Kick-off: tape-following tractor for board trolleys

We are starting a small driverless tractor that follows magnetic tape and tows one trolley of circuit boards between production lines. The buyers are contract electronics assemblers. They order five to ten at a time and look after them with their own technicians. Plan for 100 a year at a factory cost of €7,500 or less, with almost no tooling money.

The trolley is the customer's and stays as it is: 700 mm long, 530 mm wide, 150 kg loaded, with its load up to 1,330 mm high. Its front castors swivel and its rear ones are fixed. A low rail of 30 mm square steel tube runs across its front, centred 165 mm above the floor.

Targets:
- Tow the loaded trolley on level floor at 0.7 m/s or more.
- Follow 50 mm tape round quarter bends of 700 mm radius.
- Couple and uncouple without a person. With no power, one person must be able to free the trolley, and to push the tractor aside.
- Be no wider than the trolley, at most 750 mm long without the coupling, 1,800 mm high and 100 kg.
- Show its status to someone standing behind a loaded trolley.
- Keep its grip on floors that are uneven by 8 mm.
- Run five hours on a charge, and charge at a dock without anyone plugging it in.
- Stop within 0.5 m from full speed with the trolley on. Protect people in both directions of travel, to ISO 3691-4.
- Survive someone stepping on the coupling (800 N), and a 30 N push on the display from any side.
- Drain static charge to the conductive floor.

It works indoors in dry, clean halls. Technicians must reach batteries, drives and electronics with hand tools.

The designer's answer:

**1. What the trolley asks of the wheels**

Rolling at 3 per cent takes 150 × 9.81 × 0.03 = 44 N. I design for a pull of 200 N, which leaves enough to start and to cross joints. At a friction of 0.5 the driven tyres then need 400 N of load, so some weight is welcome.

**2. Tug or under-runner**

A flat vehicle that drives under the trolley has 150 mm below the rail. The smallest side of a 12 V, 40 Ah lead block is 165 mm, so it doesn't fit. I choose a tug: a low deck over the drives, with a tow arm on it, and a shallow tower in front for the electronics. Two lead blocks stand low, one before and one behind the axle. They are cheap, and their 26 kg helps the grip.

**3. Two driven wheels that stay on the floor**

Two wheels 350 mm apart steer by their speed difference, between four castors. Bolted rigidly, they would hang in the air over an 8 mm hollow. So each sits on a trailing arm with 10 mm of travel each way.
- **Spring:** it is compressed by 63.5 mm at 1.69 N/mm, which gives 107 N. Its lever is twice the wheel's, so the tyre gets 214 N. With the module's weight that is about 275 N, or 550 N for the pair. An 8 mm hollow takes 2 × 16 × 1.69 = 54 N off a tyre and leaves 221 N. A spring of twice the rate would leave 168 N, too little to stop in time.
- **Motor:** 3,000 rpm through 30:1 on a 150 mm tyre gives 0.79 m/s. The drivers limit it to 0.72 m/s, for the stop in a hollow. The rated 8 N m a wheel gives 2 × 8 / 0.075 = 213 N.
- **Width:** gearhead, motor and brake are 142 mm long, and the arm's inner face is 147 mm from the centreline. Two units just fit end to end, because the bearing housing reaches into the dished wheel.
- **Bearings:** two 6004 bearings stand either side of the tyre's middle plane and carry the weight. The gearhead's 12 mm shaft only turns the wheel through its key.

The arm's pivot is 52 mm above the floor, so braking takes only 0.52 of its own force off the tyre. From F = 0.5 × (275 − 0.52 F), each tyre brakes with 109 N, and with 88 N in an 8 mm hollow.

**4. Where the trolley pulls**

The yaw pivot is 100 mm behind the axle. A 200 N pull from the side then turns the vehicle with 20 N m, and the wheels can answer with 2 × 107 × 0.175 = 37 N m. A pivot at the tail, 290 mm back, would ask 58 N m and drag the vehicle off its tape.

The rail sits 449 mm behind the pivot. The body's rear corners lie within 258 mm of it, so the trolley clears them at every angle. I estimate about 65 degrees at the end of a quarter bend. The joint allows 90 each way, to rubber buffers.

**5. Clamp the rail, don't just pin it**

A loose drawbar adds a second joint, and the pair folds up when the trolley pushes, as it does in braking. So a hook squeezes the rail between six rubber pads, and trolley and arm turn as one.
- The pads are squeezed 2 mm in all, which gives 190 N. The jaw is 163 mm below the hook's pivot and the actuator 83 mm, so it needs 190 × 163 / 83 = 373 N. The bought actuator gives 500 N and locks itself.
- Its end switch is fixed, and 1 mm there is 2 mm at the jaw. The hook's two pads therefore turn on their studs, to be set on each vehicle.
- With its cotter off, a ring pin at the actuator's rear eye pulls out by hand and frees the hook.
- A sprung roller in a heart-shaped cam holds the empty arm straight for the next trolley.

**6. A foot on the arm**

A foot can stand on the hood's end, 435 mm from the pivot: 800 × 0.435 = 348 N m. Two 7205 B bearings back to back act 52 mm apart, so each takes 6.7 kN of 9.3. The 25 mm post sees 348,000 / 1,534 = 227 MPa, hence S355 for post and base.

The top corner of the open jaw is further out, at 568 mm. A foot there brings 800 × 0.568 = 454 N m: 296 MPa in the post and 454,000 / 4,270 = 106 MPa in the arm's channel, which both bear. The bearings get 8.7 kN each, so close to 9.3 that the arm's weight and the preload must still be added. The actuator gets 800 × 168 / 83 = 1,620 N but locks itself only up to 1,500 N, so it needs a stronger lock.

**7. Stopping for people**

A safety scanner hangs in a recess across the nose. Its field follows the speed. Below 0.15 m/s the bumper takes over: 4 mm to trip, 15 until the brakes set and 12 of braking make 31 mm. Its 25 mm stroke and 10 mm of sponge cover that, and only just a stop in an 8 mm hollow: 4 + 15 + 12 × 109 / 88 = 34 mm of the 35, so this stop has to be tried as well. With wheel springs of twice the rate it would be 4 + 15 + 12 × 109 / 67 = 39 mm. Force-guided relays cut both motors whatever the controller does, and the brakes are sprung on.

A second scanner at the rear would strain the cost aim, and the trolley would block its view. Reversing is limited to 0.15 m/s and 130 N, with the sounder on, and the controller allows it only while the hook signals that it is fully open. That guards nobody behind: the second scanner must come after all, with a field worked out for the approach, and its safety circuit must then take over the hook's condition.

**8. Seen over the load**

A 45 mm aluminium tube carries a touch screen whose glass spans 1,497 to 1,598 mm, facing the trolley. Its cables run inside.

**9. Making 100 a year without tools**

- **Chassis, arms, hitch:** mostly S235 and S355 of 3 to 10 mm, laser-cut, folded, welded, then painted or zinc-plated. The hook's pin bores are reamed in line after welding.
- **Tower and deck cover:** mostly 1.2 and 2 mm DC01, rolled to one large bow with small corner radii.
- **Hubs, housings, mast foot:** turned from 6061.
- **Shafts and pins:** turned from C45.
- **Mast collar:** sintered nylon powder, which gives its sloping foot without a second set-up.
- **Bought:** gearmotors, castors, batteries, tyres for bonding, bearings, actuator, scanner, drivers, safety relays, computer, rubber pads.
- **Own boards:** one for control, one for power.

**10. Cables**

The battery supply runs up the right side, most signals up the middle and left. Motor leads have loops at the swing arms. The hook's wires cross the yaw joint in an arched conduit and end in a plug in the hitch base. The lower rear panel has its own plugs, so it comes right off.

**11. Assembly**

1. Weld and coat the frames; fit castors, front guide sensor, switches and bumper.
2. Build the drive modules on the bench, then fit them with pins, wheels and springs.
3. Bolt on the tower, then the tested electronics plate.
4. Bolt on the hitch; strap in the batteries, unconnected; fit the tail wall.
5. Fit button panel, mast, door and lower panel; connect the batteries.
6. Slide on the deck cover, fit the tow arm, set the pads, close the hitch box and try every stop device.

For service, with the arm swung aside, eight screws free the deck cover, which is slotted round the hitch. A wheel then comes off by four screws. The rear battery slides out once the tail wall is off, the front one through the tower.

**12. Check against the brief**

- Speed: met, 0.72 m/s. Pull: met. Of 213 N rated, the tractor's own rolling takes 83 × 9.81 × 0.03 = 24 N, and the trolley needs 44 N of the 189 N left. For starts, the peak of 10 N m a wheel leaves 267 − 24 = 243 N. In a 10 mm hollow a tyre keeps about three quarters of its load.
- Bends: to be tested.
- Coupling by itself: to be tested. Freeing the trolley without power: to be tested, as the clamping force loads the ring pin with 373 N.
- Pushing aside: missed with a flat battery, as lifting the brakes needs some charge. The brakes need a hand release, with a pull on the tower that springs back; its room has to be worked out.
- Width: met, 456 mm over the charge contacts. Length: met, 640 mm. Height: met, 1,610 mm.
- Mass: 75 kg budgeted; a sum of the pieces comes nearer 83. To be weighed.
- Display over the load: met, as the glass starts at 1,497 mm and the load ends at 1,330 mm.
- Uneven floor: met for towing, with 10 mm of travel. In an 8 mm hollow each tyre keeps about 221 N, so the pair has grip for 2 × 0.5 × 221 = 221 N, but it brakes with less: 88 N a tyre. From 0.72 m/s a stop there takes 0.274 × 109 / 88 + 0.073 = 0.41 m, which leaves 0.09 m of the 0.5 for the scanner's delay; it has to be tried in a hollow. From 0.79 m/s it would take 0.33 × 109 / 88 + 0.08 = 0.49 m, with nothing left for that delay, and with wheel springs of twice the rate 0.33 × 109 / 67 + 0.08 = 0.62 m.
- Five hours: to be tested; I expect six, at 960 Wh × 0.8 / 6 h = 128 W.
- Dock charging: to be tested with the dock. The side contacts are dead off it.
- Access with hand tools: to be tried on the first vehicle.
- Stopping: on an even floor, 0.33 × (0.72 / 0.79)² = 0.274 m of braking and 0.073 m of brake delay make 0.35 m; to be tested with the scanner's delay.
- People in front: to be tested to the standard. Behind: missed. Nothing looks backward, so pick-up stations must be kept clear until the scanner is in.
- 800 N on the coupling: missed with no trolley on, else to be tested. Arm and post hold by calculation. With a foot on the open hook the actuator doesn't, and the bearings are still to be worked out. Uncoupled, a full step on the far end lifts the nose and puts up to 800 N on each rear castor, rated for 490. A thin leg under that end must catch the step just above the floor, without hiding a shin from the second scanner. The gap it needs on uneven floors, still to be worked out, lets the driven wheels hang first, so the rear castors must be rated for 800 N as well.
- 30 N at the display: 46 N m against about 110 from the weight; to be tested, as the body leans on soft wheel springs.
- Static: a conductive strap drags on the floor; to be tested.
- Cost: not costed; the parts list, second scanner included, must be priced against the €7,500 before release. Lead batteries and parts without moulds serve it; the second scanner doesn't.
- Open point: check a sample of the power relays against their footprint before ordering boards.

The model that follows still lacks the second scanner, the brakes' hand release, and the leg, stronger rear castors and stronger actuator lock for a step on the arm. Its release waits for protection behind, the trial of stopping in a hollow and the step on the arm; the hand release must be settled before gearmotors are ordered.

design.py (build123d, millimetres) builds the pieces and their assembly, and ends with product, the parts list, where each made piece names the folder of its shop programs. Its other words: bodies: what moves as one, the first standing still; joins: how the copies of a body hold; joints: a tree, each at 0 in the pose drawn; stops: copies that meet at the end of a range; loops: pins that close a linkage; followers: pushed along until they touch; rolls: how it runs on the floor; springs: their two ends; order: each copy with the way it comes from, and how far; show: about six seconds of the product at work; along: threaded on before the wire is fixed; carries: the load of its use; yearly: how many are made in a year; spec: the ratings, loads, sizes and flows of such a product; drives: what moves each axis; tools: tool points with their payload; harnesses: wires and cables with their ends, holds and runs, cut to length. Part 1 of 4:

FILE: design.py
"""Tape-guided AGV that tows a trolley. X forward, Y left, Z up, from the floor under the drive axle."""

from math import asin, atan, atan2, cos, degrees, hypot, radians, sin, sqrt, tan

from build123d import *


SIDES = (1, -1)  # left, right
SKIN, THIN, SHEET, STOUT, PLATE, SLAB = 1.2, 2, 3, 4, 6, 10  # stock thicknesses
CLEAR = {3: 3.4, 4: 4.5, 5: 5.5, 6: 6.6, 8: 9}  # ISO 273 clearance holes
PLAY = 0.5  # each side of a pivot, or of a folded piece that slides on
CLINCH = {4: 5.4, 5: 6.4}  # holes for self-clinching nuts
TAP_ROOM = 3  # drilled past a blind thread
WHEEL_SEAT_FIT, WHEEL_JOURNAL_FIT = 0.02, 0.01  # H7 and k5: the outer rings slide in
HITCH_SEAT_FIT, HITCH_JOURNAL_FIT = -0.02, -0.015  # N7 and g6: the inner rings slide on

# Body
HALF = 220
GROUND = 25
DECK_Z = 205
TAIL_X, TAIL_R, TAIL_CORNER = -290, 520, 20
NOSE_X, NOSE_R, NOSE_CORNER = 312, 880, 12
BOW_FLAT = 3  # between a bow and its corner
TOWER_X, TOWER_FOOT, TOWER_TOP, SLOPE = 165, 155, 785, 4
RECESS_X, RECESS_Z = 228, 100
SKIRT_X = 288
SEAM = 0.5
SKIRT_SCREWS = [(266, z) for z in (42, 65, 88)]  # x, z
RECESS_SCREWS = [(s * 192, 130) for s in SIDES]  # y, z
TAIL_SCREWS = [(0, 142), (0, 162)]  # y, z

# Chassis
PAN_HALF = HALF - SKIN
PAN_IN = PAN_HALF - SHEET
FLOOR_Z = GROUND + SHEET
PAN_TAIL, PAN_SIDE_TAIL, PAN_SIDE_NOSE, PAN_LIP = -250, -222, 276, 53
WHEEL_ARCH = (158, 144)  # long, y of its inner edge; it is open to the side, and a wheel comes off by its four screws
SENSOR_GAP = 90
PIN_WAY = 20  # in the pan's sides, for the pivot pins
BRIDGE_X, BRIDGE_HALF, BRIDGE_WING = (-78, 57), 100, 150
BRIDGE_Z = DECK_Z - SKIN
BRIDGE_WINDOW = (140, 100, 110)  # wide, high, z
SEAT_X = 170  # rear end of the tower's seat
BEAM_X, BEAM_LIP, BEAM_LOW = 254, 284, 58
BEAM_TOP = RECESS_Z - SHEET
TAIL_WALL_Z, TAIL_TAB = 100, (24, 125, 174)  # the tab: wide, its step, its top
TAIL_HALF = BRIDGE_HALF + STOUT + PLAY + SHEET  # its flanges slide over the coated girders
TAIL_FLANGE, TAIL_BOLTS = 28, [(PAN_TAIL + 19, z) for z in (56, 88)]
TAB_X = TAIL_X + TAIL_R - sqrt((TAIL_R - SKIN) ** 2 - (TAIL_TAB[0] / 2) ** 2)  # where it meets the skirt
TOWER_BOLTS = [(x, s * y) for s in SIDES for x, y in ((182, 118), (180, 205), (210, 205))]
GROMMETS = [(200, s * 156) for s in SIDES]
GROMMET_HOLE, GROMMET_ROOM = 20, 28
NOSE_WAY, NOSE_HOLE, NOSE_BORE = (133, 73), 16, 12  # y, z at which a bumper switch's lead passes the beam, with its plug on
GIRDER_Y, GIRDER_TOP, GIRDER_HOLE, GIRDER_HOLE_Z = BRIDGE_HALF + STOUT / 2, 176, 56, 90
EARTH_SCREW = (92, 66)  # y, z
EARTH_STRAP = (14, 2, 10, 22)  # wide, thick, its bend, how far it reaches back, bend included

# Castors
CASTORS = [(x, s * 152) for x in (180, -185) for s in SIDES]
CASTOR_D, CASTOR_W, CASTOR_H, CASTOR_TRAIL, CASTOR_PITCH, CASTOR_PLATE = 50, 20, 70, 23, 48, 2
CASTOR_WELL = 100
HAT_L, HAT_W = 112, 64

# Batteries: 12 V 40 Ah blocks
BATTERY = (165, 197, 170)
BATTERY_X = ((BRIDGE_X[1] + RECESS_X - SHEET) / 2, BRIDGE_X[0] - 2 - BATTERY[0] / 2)  # front, rear
POST_AT = (64, 80, 155)  # a terminal, from the middle of the block's base
STRAP_X, STRAP_W, STRAP_HALF, STRAP_Z = (126, -134), 20, BRIDGE_HALF + STOUT + THIN, 164

# Drive modules
WHEEL_D, WHEEL_W, TRACK = 150, 40, 350
AXLE_Z = WHEEL_D / 2
SWING_L, WHEEL_TRAVEL = 100, 10
PIVOT_Z = 52  # low, so that braking takes little load off the tyre
SWING_Y = 147  # inner face of a swing arm
SWING_TAIL, SWING_EYE, SWING_BELLY = -118, 18, 40
FRAME, GEAR_L, MOTOR_L, MOTOR_FLANGE, BRAKE_L = 90, 60, 52, 8, 30  # 90 mm gearmotor frame
GEAR_OFFSET, GEAR_PCD, GEAR_SHAFT, KEY, KEYWAY = 18, 104, 12, 4, 1.8
SHAFT_BORE = GEAR_SHAFT + 0.1  # only the key drives: run-out puts no load on the gearhead
MOTOR_Z = AXLE_Z + GEAR_OFFSET
MOTOR_LEAD = (50, 30, 10)  # behind the motor's axis, from its flange, above its axis
WHEEL_BEARING = (20, 42, 12, 27)  # 6004: bore, outside, width, inner ring
WHEEL_BEARINGS = (8, 31)  # from the arm's inner face
HOUSING_L = WHEEL_BEARINGS[1] + WHEEL_BEARING[2]
BEARING_GAP, END_FLOAT = WHEEL_BEARINGS[1] - WHEEL_BEARINGS[0] - WHEEL_BEARING[2], 0.1
HOUSING_SPIGOT, HOUSING_D, HOUSING_FLANGE, HOUSING_FLANGE_T, HOUSING_PCD, HOUSING_LAND = 50, 52, 74, 7, 64, 36
SHAFT_START, SHAFT_COLLAR, SHAFT_FLANGE, SHAFT_PILOT, SHAFT_RELIEF = 4.5, 26, 56, 24, 16
SHAFT_FACE = HOUSING_L + 2 + PLATE
SHAFT_END = SHAFT_FACE + 4
RIM_D, RIM_BORE, WHEEL_PCD = 120, 108, 42
BOSS_D, BOSS_L = 26, 44
SWING_BUSH = (12, 18, 12, 24, 3)  # bore, outside, length, flange, its thickness
PIVOT_Y = SWING_Y + PLATE / 2
FORK_HALF, FORK_W = BOSS_L / 2 + SWING_BUSH[4] + PLAY + STOUT, 30
SPRING_X, SPRING_Y = -100, 125
WHEEL_SPRING = dict(wire=2.5, outer=30, active_coils=11, free_length=138.5, fitted_length=75, ends="closed")  # 275 N on each tyre, and 221 N in an 8 mm hollow
SHOE_W, SHOE_SLOT = 36, (17, 11)
SEAT_Z = AXLE_Z + WHEEL_SPRING["fitted_length"]
SEAT_D, SEAT_T, SEAT_SPIGOT, SEAT_L = 34, 6, 22, 40
STOP_RING = (20, 14)

# Bumper: it leads the tower by the same amount over the body's whole width, and gives that way by its stroke and 10 mm of sponge.
# A stop from 0.15 m/s with the trolley takes 31 mm: 4 to trip, 15 until the brakes set, 12 braking. Above that speed the scanner's field stops the vehicle before it touches.
BUMPER_LEAD, BUMPER_T, BUMPER_TOP, CARRIER_HALF = 35, 25, 91, HALF - 3
BUMPER_X, BUMPER_R = NOSE_X + BUMPER_LEAD, NOSE_R + BUMPER_LEAD
BUMPER_TRAVEL, BUMPER_LIP = 25, 10
CHORD_X, CHORD_Z, CHORD_WAIST = 295, (33, 76), (98, 53)  # the waist passes under the switches: half width, top
GUIDE_SHOULDER, GUIDE_BAR, GUIDE_L, GUIDE_SLOT = 90, 16, 40, (11, 8.2)
GUIDES = [(s * (CASTORS[0][1] - (HAT_W + GUIDE_BAR) / 2), (GROUND + BUMPER_TOP) / 2) for s in SIDES]  # y, z
BUMPER_SPRING = dict(wire=1.4, outer=14, active_coils=12, free_length=62, fitted_length=GUIDE_SHOULDER - GUIDE_L, ends="closed")
BUMPER_STOPS, BUMPER_BUFFER = [(s * 152, 67) for s in SIDES], (16, CHORD_X - BUMPER_TRAVEL - BEAM_X - STOUT)  # y, z; across, high
SWITCH_BODY, SWITCH_GLAND = (50, 16, 30), 6  # compact limit switches
SWITCH_X, SWITCH_Y, SWITCH_Z = BEAM_X + STOUT + SWITCH_BODY[1] / 2, 28, 74  # the lever's shaft
SWITCH_HOLES = [(16, s * 10) for s in SIDES]
SWITCH_LEAD = SWITCH_BODY[1] / 2 + SWITCH_BODY[0] + SWITCH_GLAND
SWITCH_LEVER, SWITCH_ROLLER, SWITCH_SET, SWITCH_SWING = 30, 10, 51, 54  # the lever is clamped on its shaft just short of the chord
DIFFUSER_SCREWS = [(271, s * 203) for s in SIDES]

# Guide sensors, scanner and lamps
SENSOR_Z, SENSOR_EARS, SENSOR_EAR_Z, SENSOR_EAR_T, SENSOR_GLAND = 30, 71, 48, 5, (13, 66)
SENSOR_SCREWS = [(s * 30, 72) for s in SIDES]
SCANNER_X, SCANNER_W, SCANNER_H, SCANNER_D, SCANNER_DROP = 256, 60, 55, 46, 30
SCANNER_SCREWS, SCANNER_FEET, SCANNER_LEAD = 14, 45, -22
LAMP_X, LAMP_Y, LAMP_L, LAMP_H, LAMP_CAP = 243, 135, 160, 8, 14
LAMP_SCREWS = [(LAMP_X, s * LAMP_Y + e * (LAMP_L - LAMP_CAP) / 2) for s in SIDES for e in SIDES]
TOWER_FLOOR = TOWER_FOOT + STOUT

# Tower
BACK_IN = TOWER_X + THIN
OPENING = (190, 758)  # half width, lintel; no sill, so that the front battery comes out
SHELF_Z = 690
RAIL_X, RAIL_Y, RAIL_Z = 252, 165, 275
DOOR_HALF, DOOR_Z, DOOR_DEEP = 203, (368, 770), 10
DOOR_FOAM_Y = -195.5
DOOR_TONGUES, DOOR_TONGUE = [s * 130 for s in SIDES], (7, 50)  # y; long, wide: they enter the lintel, so the shut door can't be lifted off
DOOR_X = TOWER_X - DOOR_DEEP
HINGE_D, HINGE_L, HINGES_Z = 10, 30, (410, 705)
HINGE_AT = (TOWER_X - HINGE_D / 2 - 1, DOOR_HALF + HINGE_D / 2 + 1)
LOCK_AT = (-165, 560)  # y, z
HANDLE_AT, HANDLE_PITCH = (-191, 724), 56
VENT, VENT_PITCH, VENT_Z = (60, 5), (75, 12), 730
HATCH_Z = (206, 365)
HATCH_SCREWS = [(s * 197.5, z) for s in SIDES for z in (222, 350)]
FAN_AT, FAN_PITCH, FAN_DEEP, GUARD_T = (60, 280), 50, 25, 2
ISOLATOR_AT = (-55, 300)
CHARGE_AT, CHARGE_BLOCK, CHARGE_SCREWS, CHARGE_WINDOW = (245, 241), (56, 32, 10), 23, (30, 28)
CONTACT, CONTACT_PITCH, CONTACT_SUNK = (36, 10, 6), 14, 3
CONTACT_POST = (7, 10, 7.5)  # shank, head, its length, which holds the lug clear of the shell

# Button panel: x from the tower's rear edge, in the sloping plane
PANEL = Location((TOWER_X, 0, TOWER_TOP), (0, SLOPE, 0))
BUTTON_HOLE = 22.3  # IEC 60947-5-1
STOP_AT, RESET_AT, START_AT, KEY_AT = (75, -160), (75, -98), (55, 135), (55, 178)
LCD_AT, LCD_BEZEL, LCD_PITCH, LCD_POST = (97, 0), (39.5, 96.8), (55, 93), 8
PANEL_SCREWS = [(x, s * 209) for s in SIDES for x in (14, 104)]
RIM_WINDOWS = [((62, s * 136), (84, 126)) for s in SIDES] + [(LCD_AT, (64, 106))]

# Mast and head
MAST_X, MAST_D, MAST_WALL = 202, 45, 2
MAST_HOLE, MAST_WAY = 46, 36
FOOT_D, FOOT_H, FOOT_FLOOR, FOOT_PCD, FOOT_GRIP_Z = 68, 45, 5, 56, (18, 35)
FOOT_Z = SHELF_Z + SHEET
COLLAR_D, COLLAR_TOP, COLLAR_H = 62, 50, 26
HEAD_X, HEAD_HALF, HEAD_Z, HEAD_H, HEAD_CORNER = (-28, 63), 55, 1485, 125, 5  # x from the mast
SCREEN_DEEP, SCREEN_SPIGOT, SCREEN_HALF = 28, 12, HEAD_HALF - THIN - 0.4
SCREEN_SCREWS = [(HEAD_X[0] + 6, z) for z in (41, 84)]
SOUNDER_Z, PILOTS, PILOT_HOLE = 80, [(s * 12, 41) for s in SIDES], 8.2
AERIAL_X, AERIAL_HOLE = 46, 10.2

# Hitch: x from the yaw axis, the arm toward -x
HITCH_X, YAW, YAW_RANGE = -100, -30, 90
HITCH = Location((HITCH_X, 0, 0))
ARM = Location((HITCH_X, 0, 0), (0, 0, YAW))
BASE_Z = BRIDGE_Z + SLAB
BASE_X, BASE_HALF, BASE_NOSE, BASE_GAP = (24, 152), 62, 42, 1.5
HITCH_BOLTS = [(x, s * 50) for x in (38, 138) for s in SIDES]
BOX_X, BOX_HALF, COVER_POST = (63, 155), 42, 45
BOX_Z = BASE_Z + COVER_POST + THIN
APRON_X, APRON_HALF = TOWER_X - THIN - 2.5 - HITCH_X, 72  # the cover's foot lies over the slot in the deck
BOX_POSTS = [(135, s * 29) for s in SIDES]
HITCH_BEARING = (25, 52, 15, 35.5)
HUB_D, HUB_Z, HUB_PCD, HUB_LAND = 72, 226, 62, 46
HITCH_SHIM = 2  # two of them part the inner rings
HITCH_BEARINGS = (HUB_Z, HUB_Z + HITCH_BEARING[2] + 2 * HITCH_SHIM)
CAP_D, CAP_Z = 33, HITCH_BEARINGS[1] + HITCH_BEARING[2]
POST_SPIGOT, POST_COLLAR, POST_TOP = 20, 31, CAP_Z - 0.5  # the post ends short of its cap, which clamps the inner rings
ARM_HALF, ARM_Z, ARM_NOSE, ARM_FRONT, CAP_SCREW_ROOM = 42, (226, 272), 39, 20, 16
BUFFER = (40, 25, 8, 23)  # across, high, stud, its length; at 250 N/mm, a trolley that swings in at 0.3 m/s squeezes it 7 mm with 1.8 kN
STOP_X, STOP_Y, STOP_Z, STOP_R = ARM_HALF + BUFFER[1], 66, 241, BUFFER[0] / 2 + 1
ARM_IN = ARM_HALF - STOUT
HUB_SCREWS = [(HUB_PCD / 2 * cos(radians(a)), HUB_PCD / 2 * sin(radians(a))) for a in (55, 125, 235, 305)]  # close to the arm's flanges
HOOD_X, HOOD_Z, CHEEK_X, CHEEK_Z = (-435, -335), 350, -395, 140
CONDUIT_BOX, CONDUIT_ARM, FITTING_H, FITTING_THREAD = (80, -18), (-76, 0), 14, 16
LEDGE_Z, LEDGE_HALF = BOX_Z - THIN - SEAM, 18
SOCKET_AT, SOCKET_CUT, SOCKET_SCREWS, SOCKET_SUNK, PLUG_WAY = (HITCH_X + 112, -28), (18, 12), 17, 7, 26
HOOK_AT, LATCH_Z, LATCH_STROKE, LATCH_L = (-400, 328), 245, 50, 215
ROD_X = HOOK_AT[0] + LATCH_STROKE / 2
LATCH_X = ROD_X + LATCH_L
HOOK_SWING = 2 * degrees(atan(LATCH_STROKE / 2 / (HOOK_AT[1] - LATCH_Z)))  # for the whole stroke
PIN_D, EYE_W, HOOK_GAP, HOOK_EYE, HOOK_BOSS_D, SPACER_D = 10, 16, 22, 17.5, 22, 16
RELEASE_HOLE, RELEASE_EYE, RELEASE_RING = 10.2, 10, (25, 2)  # the actuator's rear pin pulls out by hand and frees the hook
COTTER_AT, COTTER_WIRE = 2 * ARM_HALF + 2, 2.25
HOOK_BUSH = (10, 16, 10, 22, 3)
HOOK_BOSS_L = 2 * (ARM_HALF - SHEET - PLAY - HOOK_BUSH[4])
TUBE, TUBE_Z = 30, 165  # the trolley's low rail
# The shut hook squeezes the rail between four rubber pads and two, 2 mm in all. At 71 N/mm each they clamp it with 190 N, and hold 180 N along it; a bend asks 38.
PAD, PAD_SQUEEZE = (20, 20, 6, 18), 2  # as BUFFER
JAW_SET = 3  # the hook's pads stand off their bar: they are turned on their studs to set the squeeze, and locked by nuts
PADS_Y, JAW_PADS_Y = [s * y for y in (55, 100) for s in SIDES], [s * 30 for s in SIDES]
PAD_BAR_HALF, PAD_BAR_Z, JAW_BAR = 113, 186, (76, 34)
TUBE_X = -449  # the rail's front face
PAD_X, JAW_X = TUBE_X + PAD[1] - PAD_SQUEEZE / 2, TUBE_X - TUBE - PAD[1] + PAD_SQUEEZE / 2  # the pads' back faces
FINGER_X = JAW_X - JAW_SET - PLATE  # the back of the jaw bar
PROX_D, PROX_L, PROX_X = 18, 45, TUBE_X + 4

CAM_LOBES, CAM_R, CAM_BORE, CAM_NOTCH, CAM_TOP = [(-4, s * 12) for s in SIDES], 40, 44, 5, HUB_Z - 2
CAM_SCREWS = [(0, HUB_PCD / 2), (-HUB_PCD / 2, 0), (0, -HUB_PCD / 2)]
ROLLER = (5, 16, 5, 8.5)  # 625
ROLLER_Z = CAM_TOP - (PLATE + ROLLER[2]) / 2
SLIDE_Z, SLIDE_PLAY = ROLLER_Z + ROLLER[2] + 1 + PLATE / 2, 0.3
SLIDE_NOSE, SLIDE_LUGS, SLIDE_TAIL = (-5, 24), (22, 26, 30), (89, 17)  # x from the roller, and width
ABUTMENT_X, ABUTMENT_HALF, ABUTMENT_SCREWS = (124, 150), 21, [(141, s * 14) for s in SIDES]


def roller_x(yaw):
    lobe = Vector(CAM_LOBES[0]).rotate(Axis.Z, -abs(yaw))
    return lobe.X + sqrt((CAM_R + ROLLER[1] / 2) ** 2 - lobe.Y ** 2)


ROLLER_X = roller_x(YAW)
YAW_SPRING = dict(wire=2.8, outer=25, active_coils=9, free_length=81, fitted_length=round(ABUTMENT_X[0] - ROLLER_X - SLIDE_LUGS[1], 1), ends="closed")

# Trolley: x from the front face of its low rail
TROLLEY = ARM * Location((TUBE_X, 0, 0))
TROLLEY_L, TROLLEY_W, TRAY_Z, TRAY_DEEP, HANDRAIL_Z, HANDRAIL_D = 700, 530, 735, 55, 925, 22
TROLLEY_LEGS = [(x, s * (TROLLEY_W - TUBE) / 2) for x in (-TUBE / 2, TUBE / 2 - TROLLEY_L) for s in SIDES]
TROLLEY_WHEEL, TROLLEY_TRAIL = 100, 30  # the front castors swivel; the rear ones are fixed, so that it tracks like a trailer

# Electronics plate, seen from the door: u to the right, z up, h toward the door
PLATE_X = RAIL_X - THIN
RACK = Location(Plane((PLATE_X, 0, 0), (0, -1, 0), (-1, 0, 0)))
RACK_HALF, RACK_Z = 185, (225, 682)
RACK_SCREWS = [(s * 177, z) for s in SIDES for z in (283, 672)]
BOARD_T, BOARD_H = 1.6, 8
IO_AT, IO_BOARD = (-72, 497), (210, 110)
IO_HOLES = [(x, y) for x in (-100, 0, 100) for y in (-30, 30)]
POWER_AT, POWER_BOARD = (112, 497), (130, 110)
POWER_HOLES = [(x, y) for x in (-60, 60) for y in (-50, 50)]
DRIVERS_AT, DRIVER, DRIVER_EARS = [(-138, 345), (138, 345)], (62, 90, 30), 37
COMPUTER_AT, COMPUTER, COMPUTER_EARS = (-115, 632), (90, 76, 34), 51
RELAY_AT, RELAY, DIN_L, DIN_SCREWS = (163, 628), (22.5, 99, 118), 72, 29  # the relays lie on their sides, on a rail that stands off the plate
RELAY_H, RELAY_BRACKET = 44, (45, 60)  # middle of the rail; the bracket's foot, its width
RELAY_FEET, END_CLAMP = [(-28, s * 18) for s in SIDES], 8
FUSE_AT, FUSE_STUDS, FUSE_EARS, FUSE_H = (60, 245), 15, 30, 12
TIE_SLOT, TIE_SPAN = (3, 6), 10
IO_EDGE = 44  # rows of sockets, from the board's middle
IO_LOW = dict(J6=-88, J14=-48, J17=-34, J9=-22, J11=-4, J10=14, J13=38, J12=67, J8=90)  # socket: x on the board
IO_HIGH = dict(J5=-60, J3=10, J4=36, J2=61, J16=87)
IO_RIGHT = dict(J1=17, J7=-12, J18=-32)  # socket: y on the board
IO_SIDE = 90
POWER_SOCKETS = dict(J1=(-38, -44), J2=(-6, -42), J3=(16, -42), J4=(42, -42), J5=(-57, 26))
LANES = {**{ref: -84 + 17 * k for k, ref in enumerate(list(IO_LOW)[2:])}, "J18": 84}
LANE_TIES = {ref: (320,) if ref == "J13" else (360, 275) for ref in LANES}  # the scanner's stiff cable needs a longer bow
UPPER_TIES = dict(J3=(-50, 620), J4=(-22, 620), J2=(2, 610), J16=(22, 610))
MAIN_TIES, MOTOR_TIES = [(52, 370), (52, 315)], [(u, 240) for u, _ in DRIVERS_AT]
RACK_TIES = [(u, z) for ref, u in LANES.items() for z in LANE_TIES[ref]] + list(UPPER_TIES.values()) + MAIN_TIES + MOTOR_TIES
CROSS_TIES = [(45, 425), (-70, 425)]

# Nets at the boards' sockets, from pin 1 on. Only sockets with the same job have the same housing.
IO_PINS = dict(
    J1="LOGIC GND DOCKED MIRROR2 COIL2 COIL1 MIRROR1 DRIVE_ON",
    J2="+24V S11 S12 S21 S22 OSSD1 OSSD2 +24V S33 S34 CLEAR1 CLEAR2 ARMED GND",
    J3="S11 STOP1 S21 STOP2 S33 S34 START GND LOGIC +24V LOGIC PUSH GND +5V SDA SCL",
    J4="AUX24 GND HOST_A HOST_B AUX24 HORN AUX24 LAMP1 AUX24 LAMP2",
    J5="+12V GND HOST_A HOST_B",
    J6="ENABLE GND BUS_A BUS_B AUX24 FAST BEND",
    J7="ENABLE GND BUS_A BUS_B AUX24 FAST BEND",
    J8="LATCH_A LATCH_B AUX24 HOOK_OPEN HOOK_SHUT AUX24 GND TROLLEY",
    J9="AUX24 GND BUS_A BUS_B",
    J10="AUX24 GND BUS_A BUS_B",
    J11="STOP1 BUMP1 STOP2 BUMP2 AUX24 LIGHT",
    J12="BUMP1 S12 BUMP2 S22 AUX24 LIGHT",
    J13="AUX24 GND OSSD1 OSSD2 WARNING FAST NOT_FAST BEND NOT_BEND",
    J14="AUX24 FAN",
    J16="+24V CLEAR1 CLEAR2 +24V +24V LOGIC MIRROR1 MIRROR2 COIL1 COIL2 SAFE24 GND",
    J17="BRAKE GND",
    J18="BRAKE GND",
)
ONE_ROW = ("J1", "J5", "J6", "J7", "J11", "J12", "J13", "J17", "J18")
POWER_PINS = dict(J1="GND VBAT", J2="VLEFT GND", J3="VRIGHT GND", J4="GND CHARGE", J5=IO_PINS["J1"])

X, Y, Z = Vector(1, 0, 0), Vector(0, 1, 0), Vector(0, 0, 1)
ON_BASE = (Align.CENTER, Align.CENTER, Align.MIN)


def at(point, z=Z, x=None):
    """A place with its z axis along z."""
    return Location(Plane(point, x if x is not None else Y if abs(Vector(z).normalized().X) > 0.99 else X, z))


def level(z):
    return Plane.XY.offset(z)


def across(x):
    """Sketch plane with (y, z) as its coordinates."""
    return Plane.YZ.offset(x)


def along(y):
    """Sketch plane with (x, z) as its coordinates; it faces -y."""
    return Plane.XZ.offset(-y)


def circle_of(d, count, start=0, centre=(0, 0)):
    return [(centre[0] + d / 2 * cos(radians(start + 360 * k / count)), centre[1] + d / 2 * sin(radians(start + 360 * k / count))) for k in range(count)]


def corners(centre, w, h):
    return [(centre[0] + a * w / 2, centre[1] + b * h / 2) for a in SIDES for b in SIDES]


def both_sides(points):
    """An outline that is symmetric in its first coordinate, from one half."""
    return points + [(-a, b) for a, b in reversed(points)]


def outline(plane, points, radius=0):
    with BuildSketch(plane) as sketch:
        with BuildLine():
            Polyline(*points, close=True)
        make_face()
        if radius:
            fillet(sketch.vertices(), radius)
    return sketch.sketch


def oblongs(plane, centres, w, h, radius=0):
    with BuildSketch(plane) as sketch:
        with Locations(*centres):
            RectangleRounded(w, h, radius) if radius else Rectangle(w, h)
    return sketch.sketch


def discs(plane, centres, d):
    with BuildSketch(plane) as sketch:
        with Locations(*centres):
            Circle(d / 2)
    return sketch.sketch


def hexagon(z, flats):
    with BuildSketch(level(z)) as sketch:
        RegularPolygon(flats / 2, 6, major_radius=False)
    return sketch.sketch


def half_section(points):
    """Half the section of a round piece, from (diameter, z)."""
    return outline(Plane.XZ, [(d / 2, z) for d, z in points])


def folded(plane, points, t, radius=None):
    """Section of a folded sheet: one face runs through the points, and the metal lies to their left."""
    radius, face = radius or t, [Vector(p) for p in points]
    normals = [Z.cross((b - a).normalized()) for a, b in zip(face, face[1:])]
    pairs = list(zip([normals[0], *normals], [*normals, normals[-1]]))
    other = [p + (m + n) * t / (1 + m.dot(n)) for p, (m, n) in zip(face, pairs)]
    with BuildSketch(plane) as sketch:
        with BuildLine():
            Polyline(*face, *reversed(other), close=True)
        make_face()
        for p, q, (m, n) in list(zip(face, other, pairs))[1:-1]:
            outer, inner = (p, q) if m.cross(n).Z > 0 else (q, p)
            fillet(sketch.vertices().sort_by_distance(inner)[0], radius)
            fillet(sketch.vertices().sort_by_distance(outer)[0], radius + t)
    return sketch.sketch


def bowed(plane, start, apex, bow, corner, inset=0):
    """Plan of the body from x = start to a bowed end with round corners."""
    way = 1 if apex > start else -1
    angle = asin((HALF - corner) / hypot(bow - corner, BOW_FLAT)) - atan2(BOW_FLAT, bow - corner)
    out = Vector(way * cos(angle), sin(angle))
    a = Vector(apex - way * bow, 0) + out * (bow - inset)
    b = a + Vector(-way * sin(angle), cos(angle)) * BOW_FLAT
    centre = b - out * (corner - inset)
    c, d = centre + (out + Y).normalized() * (corner - inset), centre + Y * (corner - inset)
    with BuildSketch(plane) as sketch:
        with BuildLine():
            ThreePointArc(a, (apex - way * inset, 0), (a.X, -a.Y))
            for s in SIDES:
                Line((a.X, s * a.Y), (b.X, s * b.Y))
                ThreePointArc(*[(p.X, s * p.Y) for p in (b, c, d)])
                Line((d.X, s * d.Y), (start, s * d.Y))
            Line((start, d.Y), (start, -d.Y))
        make_face()
    return sketch.sketch


def tower_plan(z, start, inset=0, origin=0):
    return bowed(level(z), start - origin, NOSE_X - origin, NOSE_R, NOSE_CORNER, inset)


def deck_plan(z, start, inset=0):
    return bowed(level(z), start, TAIL_X, TAIL_R, TAIL_CORNER, inset)


def holes(plane, centres, d, reach=10):
    """Holes that reach both ways from the plane."""
    extrude(discs(plane.offset(-reach), centres, d), amount=2 * reach, mode=Mode.SUBTRACT)


def windows(plane, centres, w, h, radius=0, reach=10):
    extrude(oblongs(plane.offset(-reach), centres, w, h, radius), amount=2 * reach, mode=Mode.SUBTRACT)


def block(xs, ys, zs, mode=Mode.ADD):
    with Locations(tuple(sum(v) / 2 for v in (xs, ys, zs))):
        Box(*(abs(v[1] - v[0]) for v in (xs, ys, zs)), mode=mode)


def boss(d, z0, z1, centres=((0, 0),), mode=Mode.ADD):
    extrude(discs(level(z0), centres, d), amount=z1 - z0, mode=mode)


# ---------------------------------------------------------------- chassis

def make_chassis_pan():
    seat, cheek = TOWER_FOOT - SHEET, PIVOT_Z + PIN_WAY
    with BuildPart() as pan:
        extrude(folded(across(PAN_SIDE_TAIL), [(-PAN_HALF, seat), (-PAN_HALF, GROUND), (PAN_HALF, GROUND), (PAN_HALF, seat)], SHEET), amount=PAN_SIDE_NOSE - PAN_SIDE_TAIL)
        side = [(PAN_SIDE_TAIL, 0), (PAN_SIDE_NOSE, 0), (PAN_SIDE_NOSE, BEAM_TOP), (RECESS_X, BEAM_TOP), (RECESS_X, seat), (SEAT_X, seat), (SEAT_X - 32, cheek),
                (0, cheek), (0, PAN_LIP), (PAN_SIDE_TAIL, PAN_LIP)]
        extrude(outline(along(HALF), side), amount=2 * HALF, mode=Mode.INTERSECT)
        tail = [(PAN_SIDE_TAIL, PAN_IN - 8), (PAN_TAIL, PAN_IN - 26), (PAN_TAIL, 26 - PAN_IN), (PAN_SIDE_TAIL, 8 - PAN_IN)]
        extrude(outline(level(GROUND), tail), amount=SHEET)
        nose = both_sides([(SENSOR_GAP, RECESS_X), (SENSOR_GAP, BEAM_X + STOUT), (HALF, BEAM_X + STOUT), (HALF, SKIRT_X)])
        extrude(outline(level(0), [(x, y) for y, x in nose]), amount=FLOOR_Z + 2 * SHEET, mode=Mode.SUBTRACT)  # room for guide sensor and bumper
        windows(level(GROUND), [(0, s * HALF) for s in SIDES], WHEEL_ARCH[0], 2 * (HALF - WHEEL_ARCH[1]), 8, AXLE_Z)
        holes(level(GROUND), CASTORS, CASTOR_WELL)
        holes(level(GROUND), [(SPRING_X, s * SPRING_Y) for s in SIDES], CLEAR[8])
        holes(along(0), SKIRT_SCREWS, CLINCH[5], HALF)
        holes(along(0), [(SWING_L, PIVOT_Z)], PIN_WAY, HALF)
    return pan.part


def make_hitch_bridge():
    rear, front = BRIDGE_X
    with BuildPart() as bridge:
        extrude(folded(along(BRIDGE_HALF), [(front, BRIDGE_Z), (rear, BRIDGE_Z), (rear, FLOOR_Z)], SHEET), amount=2 * BRIDGE_HALF)
        extrude(oblongs(level(BRIDGE_Z), [((rear + front) / 2, 0)], front - rear - 20, 2 * BRIDGE_WING, 8), amount=-SHEET)  # wings under the deck
        windows(across(rear), [(0, BRIDGE_WINDOW[2])], *BRIDGE_WINDOW[:2], 15)
        holes(level(BRIDGE_Z), [(HITCH_X + x, y) for x, y in HITCH_BOLTS], CLEAR[8])
        windows(level(BRIDGE_Z), [SOCKET_AT], *SOCKET_CUT, 1)
        with Locations(*[(SOCKET_AT[0] + s * SOCKET_SCREWS, SOCKET_AT[1], BRIDGE_Z) for s in SIDES]):
            CounterSinkHole(CLEAR[3] / 2, SOCKET_SUNK / 2, SHEET, 90)
    return bridge.part


def make_bridge_wall():
    front = BRIDGE_X[1]
    with BuildPart() as wall:
        block((front - SHEET, front), (-BRIDGE_HALF, BRIDGE_HALF), (FLOOR_Z, BRIDGE_Z - SHEET))
        windows(across(front), [(0, BRIDGE_WINDOW[2])], *BRIDGE_WINDOW[:2], 15)
    return wall.part


def make_bridge_web():
    """Carries the drawbar pull from the bridge down into the pan, between the two brakes."""
    (rear, front), top = BRIDGE_X, BRIDGE_Z - SHEET
    with BuildPart() as web:
        block((rear + SHEET, front - SHEET), (-SHEET / 2, SHEET / 2), (FLOOR_Z, top))
        chamfer(web.edges().filter_by(Axis.Y).group_by(Axis.Z)[-1], 2 * SHEET)
    return web.part


def make_front_girder():
    """Side of the front battery's box: it ties the bridge to the bulkhead, over the castor."""
    rear, front, well, seat = BRIDGE_X[1] - SHEET, RECESS_X - SHEET, CASTORS[0][0] - 32, TOWER_FOOT - 9
    with BuildPart() as girder:
        edge = [(rear, FLOOR_Z), (rear, GIRDER_TOP), (SEAT_X - 30, GIRDER_TOP), (SEAT_X - 10, seat), (front, seat), (front, BEAM_TOP), (well + 20, BEAM_TOP), (well, BEAM_TOP - 20), (well, FLOOR_Z)]
        extrude(outline(along(STOUT / 2), edge), amount=STOUT)
        holes(along(0), [((rear + well) / 2, GIRDER_HOLE_Z)], GIRDER_HOLE)
        holes(along(0), [(STRAP_X[0], STRAP_Z)], 4)
    return girder.part


def make_rear_girder():
    front, rear, well = BRIDGE_X[0] + SHEET, PAN_TAIL + 2 * SHEET, CASTORS[2][0]
    with BuildPart() as girder:
        extrude(outline(along(STOUT / 2), [(front, FLOOR_Z), (front, GIRDER_TOP), (STRAP_X[1] - 16, GIRDER_TOP), (rear, TAIL_WALL_Z), (rear, FLOOR_Z)]), amount=STOUT)
        windows(along(0), [(well, FLOOR_Z)], 60, 56, 12)  # the castor swings through
        holes(along(0), [(front - 45, GIRDER_HOLE_Z)], GIRDER_HOLE)
        holes(along(0), [(STRAP_X[1], STRAP_Z)], 4)
        holes(along(0), TAIL_BOLTS, 5)
    return girder.part


def make_bulkhead():
    inner, hat, guide = BRIDGE_HALF + 4, CASTOR_H + STOUT, GUIDES[0][1] - GUIDE_BAR / 2
    hat_in, hat_out = CASTORS[0][1] - HAT_W / 2, CASTORS[0][1] + HAT_W / 2
    with BuildPart() as wall:
        extrude(folded(along(PAN_IN), [(RECESS_X, FLOOR_Z), (RECESS_X, TOWER_FOOT), (SEAT_X, TOWER_FOOT)], SHEET), amount=2 * PAN_IN)
        block((SEAT_X, RECESS_X), (-inner, inner), (TOWER_FOOT - 9, TOWER_FOOT), Mode.SUBTRACT)  # the battery stands between the seats
        block((RECESS_X - SHEET, RECESS_X), (-BRIDGE_HALF, BRIDGE_HALF), (TOWER_FOOT - 9, TOWER_FOOT))
        notch = [(SENSOR_GAP + 4, hat), (hat_in - GUIDE_BAR, hat), (hat_in - GUIDE_BAR, guide), (hat_in, guide)]  # seat of the bumper's guide block
        arch = [(hat_in, 0), (hat_out + 21, 0), (hat_out + 21, hat + 16), (hat_out - 8, hat + 16), (hat_out - 8, hat), (hat_in + 13, hat), (hat_in + 13, hat + 20), (SENSOR_GAP + 4, hat + 20), *notch]
        for s in SIDES:  # over each castor, with a cable way on either side
            extrude(outline(across(RECESS_X), [(s * y, z) for y, z in arch]), amount=-SHEET, mode=Mode.SUBTRACT)
        chamfer([e for e in wall.edges().filter_by(Axis.X).group_by(Axis.Z)[0] if abs(e.center().Y) > PAN_IN - 1], SHEET)  # clear of the pan's bends
        holes(level(TOWER_FOOT), TOWER_BOLTS, CLEAR[6])
        holes(level(TOWER_FOOT), GROMMETS, GROMMET_ROOM)
        holes(across(RECESS_X), SENSOR_SCREWS, 3)
        holes(across(RECESS_X), RECESS_SCREWS, CLEAR[5])
    return wall.part


def make_nose_beam():
    with BuildPart() as beam:
        extrude(folded(along(PAN_IN), [(BEAM_LIP, BEAM_TOP), (BEAM_X, BEAM_TOP), (BEAM_X, BEAM_LOW)], STOUT), amount=2 * PAN_IN)
        windows(across(BEAM_X), GUIDES, GUIDE_BAR + 4, GUIDE_BAR + 4, 8)  # round the springs
        holes(across(BEAM_X), SENSOR_SCREWS + [(s * NOSE_WAY[0], NOSE_WAY[1]) for s in SIDES], NOSE_HOLE)  # for the driver, and for wires
        holes(level(BEAM_TOP), DIFFUSER_SCREWS, 4)
        holes(across(BEAM_X), [(s * (SWITCH_Y + a), SWITCH_Z + b) for s in SIDES for a, b in SWITCH_HOLES], 4)
    return beam.part


def make_tail_wall():
    """It unscrews, and the rear battery slides out under the hitch."""
    (wide, step, top), half = TAIL_TAB, TAIL_HALF
    with BuildPart() as wall:
        extrude(folded(level(FLOOR_Z), [(x, y) for y, x in both_sides([(half, PAN_TAIL + TAIL_FLANGE), (half, PAN_TAIL)])], SHEET), amount=TAIL_WALL_Z - FLOOR_Z)
        extrude(folded(along(wide / 2), [(TAB_X, top), (TAB_X, step), (PAN_TAIL, step), (PAN_TAIL, TAIL_WALL_Z)], SHEET), amount=wide)
        holes(across(PAN_TAIL), SENSOR_SCREWS + [EARTH_SCREW], 3)
        holes(across(TAB_X), TAIL_SCREWS, CLINCH[5])
        holes(along(0), TAIL_BOLTS, CLEAR[5], half)
    return wall.part


def make_castor_bracket():
    top = CASTOR_H + STOUT
    with BuildPart() as hat:
        extrude(folded(along(HAT_W / 2), both_sides([(HAT_L / 2, FLOOR_Z), (HAT_L / 2, top)]), STOUT), amount=HAT_W)
        holes(level(top), corners((0, 0), CASTOR_PITCH, CASTOR_PITCH), CLEAR[6])
    return hat.part


def make_pivot_fork():
    low, top = FLOOR_Z - PIVOT_Z, FORK_W / 2
    with BuildPart() as fork:
        extrude(folded(across(-FORK_W / 2), both_sides([(-FORK_HALF, top), (-FORK_HALF, low)]), STOUT), amount=FORK_W)
        fillet(fork.edges().filter_by(Axis.Y).group_by(Axis.Z)[-1], 10)
        holes(along(0), [(0, 0)], SWING_BUSH[0], FORK_HALF)
    return fork.part


def make_guide_block():
    with BuildPart() as guide:
        Box(GUIDE_BAR, GUIDE_BAR, GUIDE_L, align=ON_BASE)
        with BuildSketch():
            SlotOverall(*GUIDE_SLOT)  # greased; it lies level, so that a bumper struck at one end can skew
        extrude(amount=GUIDE_L, mode=Mode.SUBTRACT)
    return guide.part


def make_battery_strap():
    with BuildPart() as strap:
        extrude(folded(across(-STRAP_W / 2), both_sides([(STRAP_HALF, STRAP_Z - 10), (STRAP_HALF, FLOOR_Z + BATTERY[2] + THIN)]), THIN), amount=STRAP_W)
        with BuildSketch(along(STRAP_HALF)):
            with Locations((0, STRAP_Z)):
                SlotCenterToCenter(5, CLEAR[4], rotation=90)  # takes up the battery's height
        extrude(amount=2 * STRAP_HALF, mode=Mode.SUBTRACT)
    return strap.part


def make_sensor_bracket():
    y, z = SENSOR_SCREWS[0]
    with BuildPart() as bracket:
        extrude(outline(across(0), both_sides([(SENSOR_EARS + 9, SENSOR_EAR_Z - 10), (SENSOR_EARS + 9, SENSOR_EAR_Z + 10), (y + 12, z + 15)]), 3), amount=PLATE)
        holes(across(0), [(s * SENSOR_EARS, SENSOR_EAR_Z) for s in SIDES], 4)
        with BuildSketch(across(0)):
            with Locations(*SENSOR_SCREWS):
                SlotCenterToCenter(5, CLEAR[4], rotation=90)  # sets the height over the tape
        extrude(amount=PLATE, mode=Mode.SUBTRACT)
    return bracket.part


# ---------------------------------------------------------------- drive module

def make_swing_arm():
    top, half, pivot = GEAR_OFFSET + FRAME / 2, FRAME / 2 + 4, PIVOT_Z - AXLE_Z
    with BuildPart() as arm:
        edge = [(SWING_TAIL, -12), (-half, -SWING_BELLY + 10), (-half / 2, -SWING_BELLY), (half / 2, -SWING_BELLY), (SWING_L + SWING_EYE, pivot - SWING_EYE), (SWING_L + SWING_EYE, pivot + SWING_EYE), (half, top), (-half, top), (-half - 20, 20), (SWING_TAIL, 10)]
        extrude(outline(along(PLATE / 2), edge, 8), amount=PLATE)
        holes(along(0), [(0, 0)], HOUSING_SPIGOT)
        holes(along(0), [(SWING_L, pivot)], BOSS_D + 0.2)
        holes(along(0), circle_of(HOUSING_PCD, 4), 5)
        holes(along(0), circle_of(GEAR_PCD, 4, 45, (0, GEAR_OFFSET)), 6)
    return arm.part


def sleeve(d, bore, length):
    with BuildPart() as tube:
        Cylinder(d / 2, length)
        Hole(bore / 2)
        chamfer(tube.edges().filter_by(GeomType.CIRCLE), 0.5)
    return tube.part


def make_pivot_boss():
    return sleeve(BOSS_D, SWING_BUSH[1], BOSS_L)


def make_spring_shoe():
    with BuildPart() as shoe:
        block((-SHOE_W / 2 + 2, SHOE_W / 2 - 2), (-SHOE_W / 2, SWING_Y - SPRING_Y), (-PLATE, 0))
        fillet(shoe.edges().filter_by(Axis.Z).group_by(Axis.Y)[0], 10)
        with BuildSketch():
            SlotOverall(*SHOE_SLOT)
        extrude(amount=-PLATE, mode=Mode.SUBTRACT)
    return shoe.part


def make_bearing_housing():
    seat, spigot, face = WHEEL_BEARING[1] + WHEEL_SEAT_FIT, HOUSING_SPIGOT - 0.05, PLATE + HOUSING_FLANGE_T
    first, second = WHEEL_BEARINGS[0] + WHEEL_BEARING[2] + END_FLOAT, WHEEL_BEARINGS[1]
    with BuildPart() as housing:
        outside = [(spigot - 1, 0.5), (spigot, 1), (spigot, PLATE), (HOUSING_FLANGE, PLATE), (HOUSING_FLANGE, face - 0.5), (HOUSING_FLANGE - 1, face), (HOUSING_D, face), (HOUSING_D, HOUSING_L - 0.5), (HOUSING_D - 1, HOUSING_L)]
        inside = [(seat + 1, HOUSING_L), (seat, HOUSING_L - 0.5), (seat, second), (HOUSING_LAND, second), (HOUSING_LAND, first), (seat, first), (seat, 1), (seat + 1, 0.5)]
        revolve(half_section(outside + inside), Axis.Z)
        holes(level(face), circle_of(HOUSING_PCD, 4), CLEAR[5])
    return housing.part


def make_wheel_shaft():
    d, clip, pilot, back = WHEEL_BEARING[0] + WHEEL_JOURNAL_FIT, WHEEL_BEARINGS[0], SHAFT_PILOT - 0.05, SHAFT_FACE - PLATE
    with BuildPart() as shaft:
        journal = [(d - 1, SHAFT_START), (d, SHAFT_START + 0.5), (d, clip - 1.3), (19, clip - 1.3), (19, clip), (d, clip), (d, HOUSING_L)]  # DIN 471 groove
        flange = [(SHAFT_COLLAR, HOUSING_L), (SHAFT_COLLAR, back), (SHAFT_FLANGE, back), (SHAFT_FLANGE, SHAFT_FACE), (pilot, SHAFT_FACE), (pilot, SHAFT_END - 0.5), (pilot - 1, SHAFT_END)]
        bore = [(SHAFT_RELIEF, SHAFT_END), (SHAFT_RELIEF, SHAFT_END - 16), (SHAFT_BORE, SHAFT_END - 18), (SHAFT_BORE, SHAFT_START + 0.5), (SHAFT_BORE + 1, SHAFT_START)]
        revolve(half_section(journal + flange + bore), Axis.Z)
        block((0, GEAR_SHAFT / 2 + KEYWAY), (-KEY / 2, KEY / 2), (0, SHAFT_END), Mode.SUBTRACT)  # DIN 6885 keyway
        holes(level(SHAFT_FACE), circle_of(WHEEL_PCD, 4, 45), 6)
    return shaft.part


def make_bearing_spacer():
    return sleeve(SHAFT_COLLAR - 1, WHEEL_BEARING[0] + 0.2, BEARING_GAP)


def make_wheel_hub():
    start, end = (TRACK - WHEEL_W) / 2 - SWING_Y, SHAFT_FACE + PLATE
    with BuildPart() as hub:
        outside = [(RIM_D - 2, start), (RIM_D, start + 1), (RIM_D, start + WHEEL_W), (RIM_D + 3, start + WHEEL_W), (RIM_D + 3, end - 3), (RIM_D - 3, end)]  # with a shoulder for the tyre
        inside = [(SHAFT_PILOT, end), (SHAFT_PILOT, SHAFT_FACE + 0.6), (SHAFT_PILOT + 1.2, SHAFT_FACE), (RIM_BORE - 4, SHAFT_FACE), (RIM_BORE, SHAFT_FACE - 2), (RIM_BORE, start + 1), (RIM_BORE + 2, start)]
        revolve(half_section(outside + inside), Axis.Z)
        holes(level(end), circle_of(WHEEL_PCD, 4, 45), CLEAR[6])
    return hub.part


def headed_pin(size, grip, groove, clip):
    """A pin with its head under z = 0 and a DIN 6799 groove past its grip."""
    d, start = size - 0.05, grip + PLAY
    end = start + clip + 0.1
    with BuildPart() as pin:
        revolve(half_section([(0, -3), (size + 3, -3), (size + 4, -2.5), (size + 4, 0), (d, 0), (d, start), (groove, start), (groove, end), (d, end), (d, end + 2), (d - 2, end + 3), (0, end + 3)]), Axis.Z)
    return pin.part


def make_pivot_pin():
    return headed_pin(SWING_BUSH[0], 2 * FORK_HALF, 9, 1.1)


def make_spring_seat():
    with BuildPart() as seat:
        revolve(half_section([(8.5, -SEAT_L), (SEAT_SPIGOT - 4, -SEAT_L), (SEAT_SPIGOT, 2 - SEAT_L), (SEAT_SPIGOT, 0), (SEAT_D, 0), (SEAT_D, SEAT_T - 1), (SEAT_D - 2, SEAT_T), (8.5, SEAT_T)]), Axis.Z)
    return seat.part


def coil(spring):
    with BuildPart() as tube:
        Cylinder(spring["outer"] / 2, spring["fitted_length"], align=ON_BASE)
        Hole(spring["outer"] / 2 - spring["wire"])
    return tube.part


def make_wheel_spring():
    return coil(WHEEL_SPRING)


def make_bumper_spring():
    return coil(BUMPER_SPRING)


def make_centring_spring():
    return coil(YAW_SPRING)


# ---------------------------------------------------------------- bumper and covers

def bumper_band(outer, t, half, low=GROUND):
    angle = degrees(asin(half / BUMPER_R))
    end = Plane((BUMPER_X - BUMPER_R, 0, 0), X.rotate(Axis.Z, -angle), (-Y).rotate(Axis.Z, -angle))
    with BuildPart() as band:
        revolve(oblongs(end, [(outer - t / 2, (low + BUMPER_TOP) / 2)], t, BUMPER_TOP - low), Axis(end.origin, Z), 2 * angle)
    return band.part


def make_bumper_rubber():
    return bumper_band(BUMPER_R, BUMPER_T, HALF)


def make_bumper_carrier():
    return bumper_band(BUMPER_R - BUMPER_T, SHEET, CARRIER_HALF)


def make_bumper_lip():
    """Closes the gap behind the carrier, and slides under the diffuser."""
    return bumper_band(BUMPER_R - BUMPER_T - SHEET, BUMPER_LIP, CARRIER_HALF, BUMPER_TOP - THIN)


def make_bumper_chord():
    half = round(sqrt((BUMPER_R - BUMPER_T - SHEET) ** 2 - (CHORD_X + SHEET - BUMPER_X + BUMPER_R) ** 2), 1)
    with BuildPart() as chord:
        extrude(outline(across(CHORD_X), both_sides([CHORD_WAIST, (CHORD_WAIST[0], CHORD_Z[1]), (half, CHORD_Z[1]), (half, CHORD_Z[0])])), amount=SHEET)
        holes(across(CHORD_X), GUIDES, 6.2)  # close, for the screws' shoulders to seat
    return chord.part


def make_light_diffuser():
    with BuildPart() as diffuser:
        extrude(tower_plan(BEAM_TOP, RECESS_X + SEAM, SKIN + SEAM), amount=SHEET)
        holes(level(BEAM_TOP), DIFFUSER_SCREWS, 5)
    return diffuser.part


def make_deck_skirt():
    with BuildPart() as skirt:
        extrude(deck_plan(GROUND, SKIRT_X), amount=BRIDGE_Z - GROUND)
        extrude(deck_plan(GROUND, SKIRT_X, SKIN), amount=BRIDGE_Z - GROUND, mode=Mode.SUBTRACT)
        steps = [(TOWER_X - SEAM, DECK_Z), (TOWER_X - SEAM, TOWER_FOOT - SEAM), (RECESS_X, TOWER_FOOT - SEAM), (RECESS_X, RECESS_Z), (SKIRT_X, RECESS_Z), (SKIRT_X, DECK_Z)]
        extrude(outline(along(HALF), steps), amount=2 * HALF, mode=Mode.SUBTRACT)  # under the tower and the recess
        holes(along(0), SKIRT_SCREWS, 6, HALF)
        holes(across(TAIL_X), TAIL_SCREWS, 6)
    return skirt.part


def hitch_plan(front, gap=0, origin=0):
    edge = both_sides([(BASE_NOSE / 2 + gap / 2, -BASE_NOSE - gap), (BASE_HALF + gap, BASE_X[0] - gap / 4), (BASE_HALF + gap, front)])
    return outline(level(BRIDGE_Z), [(origin + x, y) for y, x in edge], 15 + gap)

def make_deck_top():
    """Slotted round the hitch: with the tow arm swung aside, the cover slides off batteries and drives."""
    with BuildPart() as top:
        extrude(deck_plan(BRIDGE_Z, TOWER_X - SEAM), amount=SKIN)
        extrude(hitch_plan(NOSE_X - HITCH_X, BASE_GAP, HITCH_X), amount=SKIN, mode=Mode.SUBTRACT)
    return top.part


# ---------------------------------------------------------------- tower

def make_tower_shell():
    with BuildPart() as shell:
        extrude(tower_plan(TOWER_FOOT, TOWER_X), amount=TOWER_TOP - TOWER_FOOT)
        extrude(tower_plan(TOWER_FOOT, TOWER_X, SKIN), amount=TOWER_TOP - TOWER_FOOT, mode=Mode.SUBTRACT)
        split(bisect_by=Plane(PANEL).offset(-THIN - 0.05), keep=Keep.BOTTOM)
        windows(along(-HALF), [CHARGE_AT], *CHARGE_WINDOW, 3)
        holes(along(-HALF), [(CHARGE_AT[0] + s * CHARGE_SCREWS, CHARGE_AT[1]) for s in SIDES], CLEAR[4])
    return shell.part


def make_tower_back():
    half, lintel = OPENING
    with BuildPart() as back:
        block((TOWER_X, BACK_IN), (-PAN_HALF, PAN_HALF), (TOWER_FOOT, TOWER_TOP - THIN - 0.2))
        windows(across(TOWER_X), [(0, lintel / 2)], 2 * half, lintel, 12)
        holes(across(TOWER_X), HATCH_SCREWS, CLINCH[4])
        windows(across(TOWER_X), [(y, DOOR_Z[1] - SKIN / 2) for y in DOOR_TONGUES], DOOR_TONGUE[1] + 6, SKIN + 3, 1)
    return back.part


def make_tower_floor():
    with BuildPart() as floor:
        extrude(tower_plan(TOWER_FOOT, BACK_IN, SKIN), amount=STOUT)
        windows(level(TOWER_FOOT), [(TOWER_X, 0)], 2 * (RECESS_X - SHEET - TOWER_X), 2 * BRIDGE_HALF + 4, 2)  # round the battery
        holes(level(TOWER_FOOT), TOWER_BOLTS, CLEAR[6])
        holes(level(TOWER_FOOT), GROMMETS, GROMMET_HOLE)
        holes(level(TOWER_FOOT), [(SCANNER_X, 0)], SCANNER_D + 1)
        holes(level(TOWER_FOOT), [(SCANNER_X, s * SCANNER_FEET) for s in SIDES], 4)
        holes(level(TOWER_FOOT), LAMP_SCREWS, 3)
        holes(level(TOWER_FOOT), [(LAMP_X, s * LAMP_Y) for s in SIDES], 8.5)
    return floor.part


def make_tower_shelf():
    with BuildPart() as shelf:
        extrude(tower_plan(SHELF_Z, BACK_IN, SKIN), amount=SHEET)
        windows(level(SHELF_Z), [(MAST_X + 22, s * 120) for s in SIDES], 84, 160, 12)
        holes(level(SHELF_Z), [(MAST_X, 0)], MAST_WAY)
        holes(level(SHELF_Z), circle_of(FOOT_PCD, 4, 45, (MAST_X, 0)), CLEAR[5])
    return shelf.part


def make_tower_rim():
    with BuildPart() as rim:
        extrude(tower_plan(-THIN - SHEET, BACK_IN + SEAM, SKIN, TOWER_X), amount=SHEET)
        for centre, size in RIM_WINDOWS:
            windows(level(0), [centre], *size, 4)
        holes(level(0), [(MAST_X - TOWER_X + 0.3, 0)], MAST_HOLE)
        holes(level(0), PANEL_SCREWS, CLINCH[4])
    return rim.part


def make_plate_rail():
    with BuildPart() as rail:
        block((-SHEET / 2, SHEET / 2), (RAIL_Y, PAN_HALF), (RAIL_Z, SHELF_Z))
        windows(across(0), [(RAIL_Y, DRIVERS_AT[0][1]), (RAIL_Y, COMPUTER_AT[1])], 36, 20, 4)  # round the plate's nuts
        holes(across(0), RACK_SCREWS[:2], CLINCH[4])
    return rail.part


def make_service_door():
    (low, top), edge, lip = DOOR_Z, 2 * SKIN + SEAM, TOWER_X - 1
    with BuildPart() as door:
        extrude(folded(level(low + edge), [(lip, DOOR_HALF), (DOOR_X, DOOR_HALF), (DOOR_X, -DOOR_HALF), (lip, -DOOR_HALF)], SKIN), amount=top - low - 2 * edge)
        extrude(folded(along(DOOR_HALF - edge), [(lip, top), (DOOR_X, top), (DOOR_X, low), (lip, low)], SKIN), amount=2 * (DOOR_HALF - edge))
        extrude(oblongs(level(top), [(lip + DOOR_TONGUE[0] / 2, y) for y in DOOR_TONGUES], *DOOR_TONGUE), amount=-SKIN)
        with BuildSketch(across(DOOR_X)):
            with Locations(LOCK_AT):
                Circle(9.6)
                Rectangle(20, 16.2, mode=Mode.INTERSECT)  # flats hold the lock's barrel
            with Locations((0, VENT_Z)):
                with GridLocations(*VENT_PITCH, 4, 3):
                    SlotOverall(*VENT)
        extrude(amount=SKIN, mode=Mode.SUBTRACT)
        holes(across(DOOR_X), [(HANDLE_AT[0], HANDLE_AT[1] + s * HANDLE_PITCH / 2) for s in SIDES], CLEAR[4])
    return door.part


def make_lower_panel():
    with BuildPart() as hatch:
        with BuildSketch(across(TOWER_X)):
            with Locations((0, sum(HATCH_Z) / 2)):
                RectangleRounded(2 * DOOR_HALF + 2, HATCH_Z[1] - HATCH_Z[0], 4)
            with Locations(FAN_AT):
                with GridLocations(0, 8, 1, 6):
                    SlotOverall(42, VENT[1], mode=Mode.SUBTRACT)
        extrude(amount=-THIN)
        holes(across(TOWER_X), HATCH_SCREWS + corners(FAN_AT, FAN_PITCH, FAN_PITCH), CLEAR[4])
        holes(across(TOWER_X), [ISOLATOR_AT], BUTTON_HOLE)
    return hatch.part


def make_button_panel():
    with BuildPart() as panel:
        extrude(tower_plan(-THIN, TOWER_X, 0, TOWER_X), amount=THIN)
        holes(level(0), [STOP_AT, RESET_AT, START_AT, KEY_AT], BUTTON_HOLE)
        holes(level(0), [(MAST_X - TOWER_X, 0)], MAST_HOLE + 1)
        holes(level(0), PANEL_SCREWS, CLEAR[4])
        windows(level(0), [LCD_AT], LCD_BEZEL[0] + 0.6, LCD_BEZEL[1] + 0.6)
        holes(level(0), corners(LCD_AT, *LCD_PITCH), 4.2)  # clinch standoffs
    return panel.part


def make_scanner_bracket():
    y = SCANNER_W / 2 + 2.5
    with BuildPart() as bracket:
        extrude(folded(across(-14), both_sides([(-SCANNER_FEET - 8, 0), (-y, 0), (-y, SCANNER_H)]), THIN), amount=28)
        holes(level(0), [(0, s * SCANNER_FEET) for s in SIDES], 5)
        holes(level(SCANNER_H), [(0, s * SCANNER_SCREWS) for s in SIDES], CLEAR[3])
    return bracket.part


def make_charge_block():
    rows = [(0, s * CONTACT_PITCH / 2) for s in SIDES]
    with BuildPart() as body:
        extrude(oblongs(level(0), [(0, 0)], *CHARGE_BLOCK[:2], 3), amount=CHARGE_BLOCK[2])
        extrude(oblongs(level(CHARGE_BLOCK[2]), rows, CONTACT[0] + 0.2, CONTACT[1] + 0.2, 3.6), amount=-CONTACT_SUNK, mode=Mode.SUBTRACT)
        holes(level(0), rows, CONTACT_POST[0])
        holes(level(0), [(s * CHARGE_SCREWS, 0) for s in SIDES], 4)
    return body.part


def make_charge_contact():
    with BuildPart() as contact:
        extrude(oblongs(level(0), [(0, 0)], *CONTACT[:2], 3.5), amount=CONTACT[2])
        holes(level(0), [(0, 0)], 4)
    return contact.part


def make_contact_post():
    """Takes the current and the screw's force through the plastic block."""
    (shank, flange, t), length = CONTACT_POST, CHARGE_BLOCK[2] - CONTACT_SUNK
    with BuildPart() as post:
        revolve(half_section([(4.2, -t), (flange, -t), (flange, 0), (shank - 0.1, 0), (shank - 0.1, length - 0.3), (shank - 0.7, length), (4.2, length)]), Axis.Z)
    return post.part


def shifted(centre, points):
    return [(centre[0] + x, centre[1] + y) for x, y in points]


def pair(centre, half):
    return shifted(centre, [(half, 0), (-half, 0)])


BOARD_POSTS = shifted(IO_AT, IO_HOLES) + shifted(POWER_AT, POWER_HOLES)
UNIT_SCREWS = [p for centre in DRIVERS_AT for p in pair(centre, DRIVER_EARS)] + pair(COMPUTER_AT, COMPUTER_EARS) + pair(FUSE_AT, FUSE_EARS)
RELAY_SCREWS = shifted(RELAY_AT, RELAY_FEET)
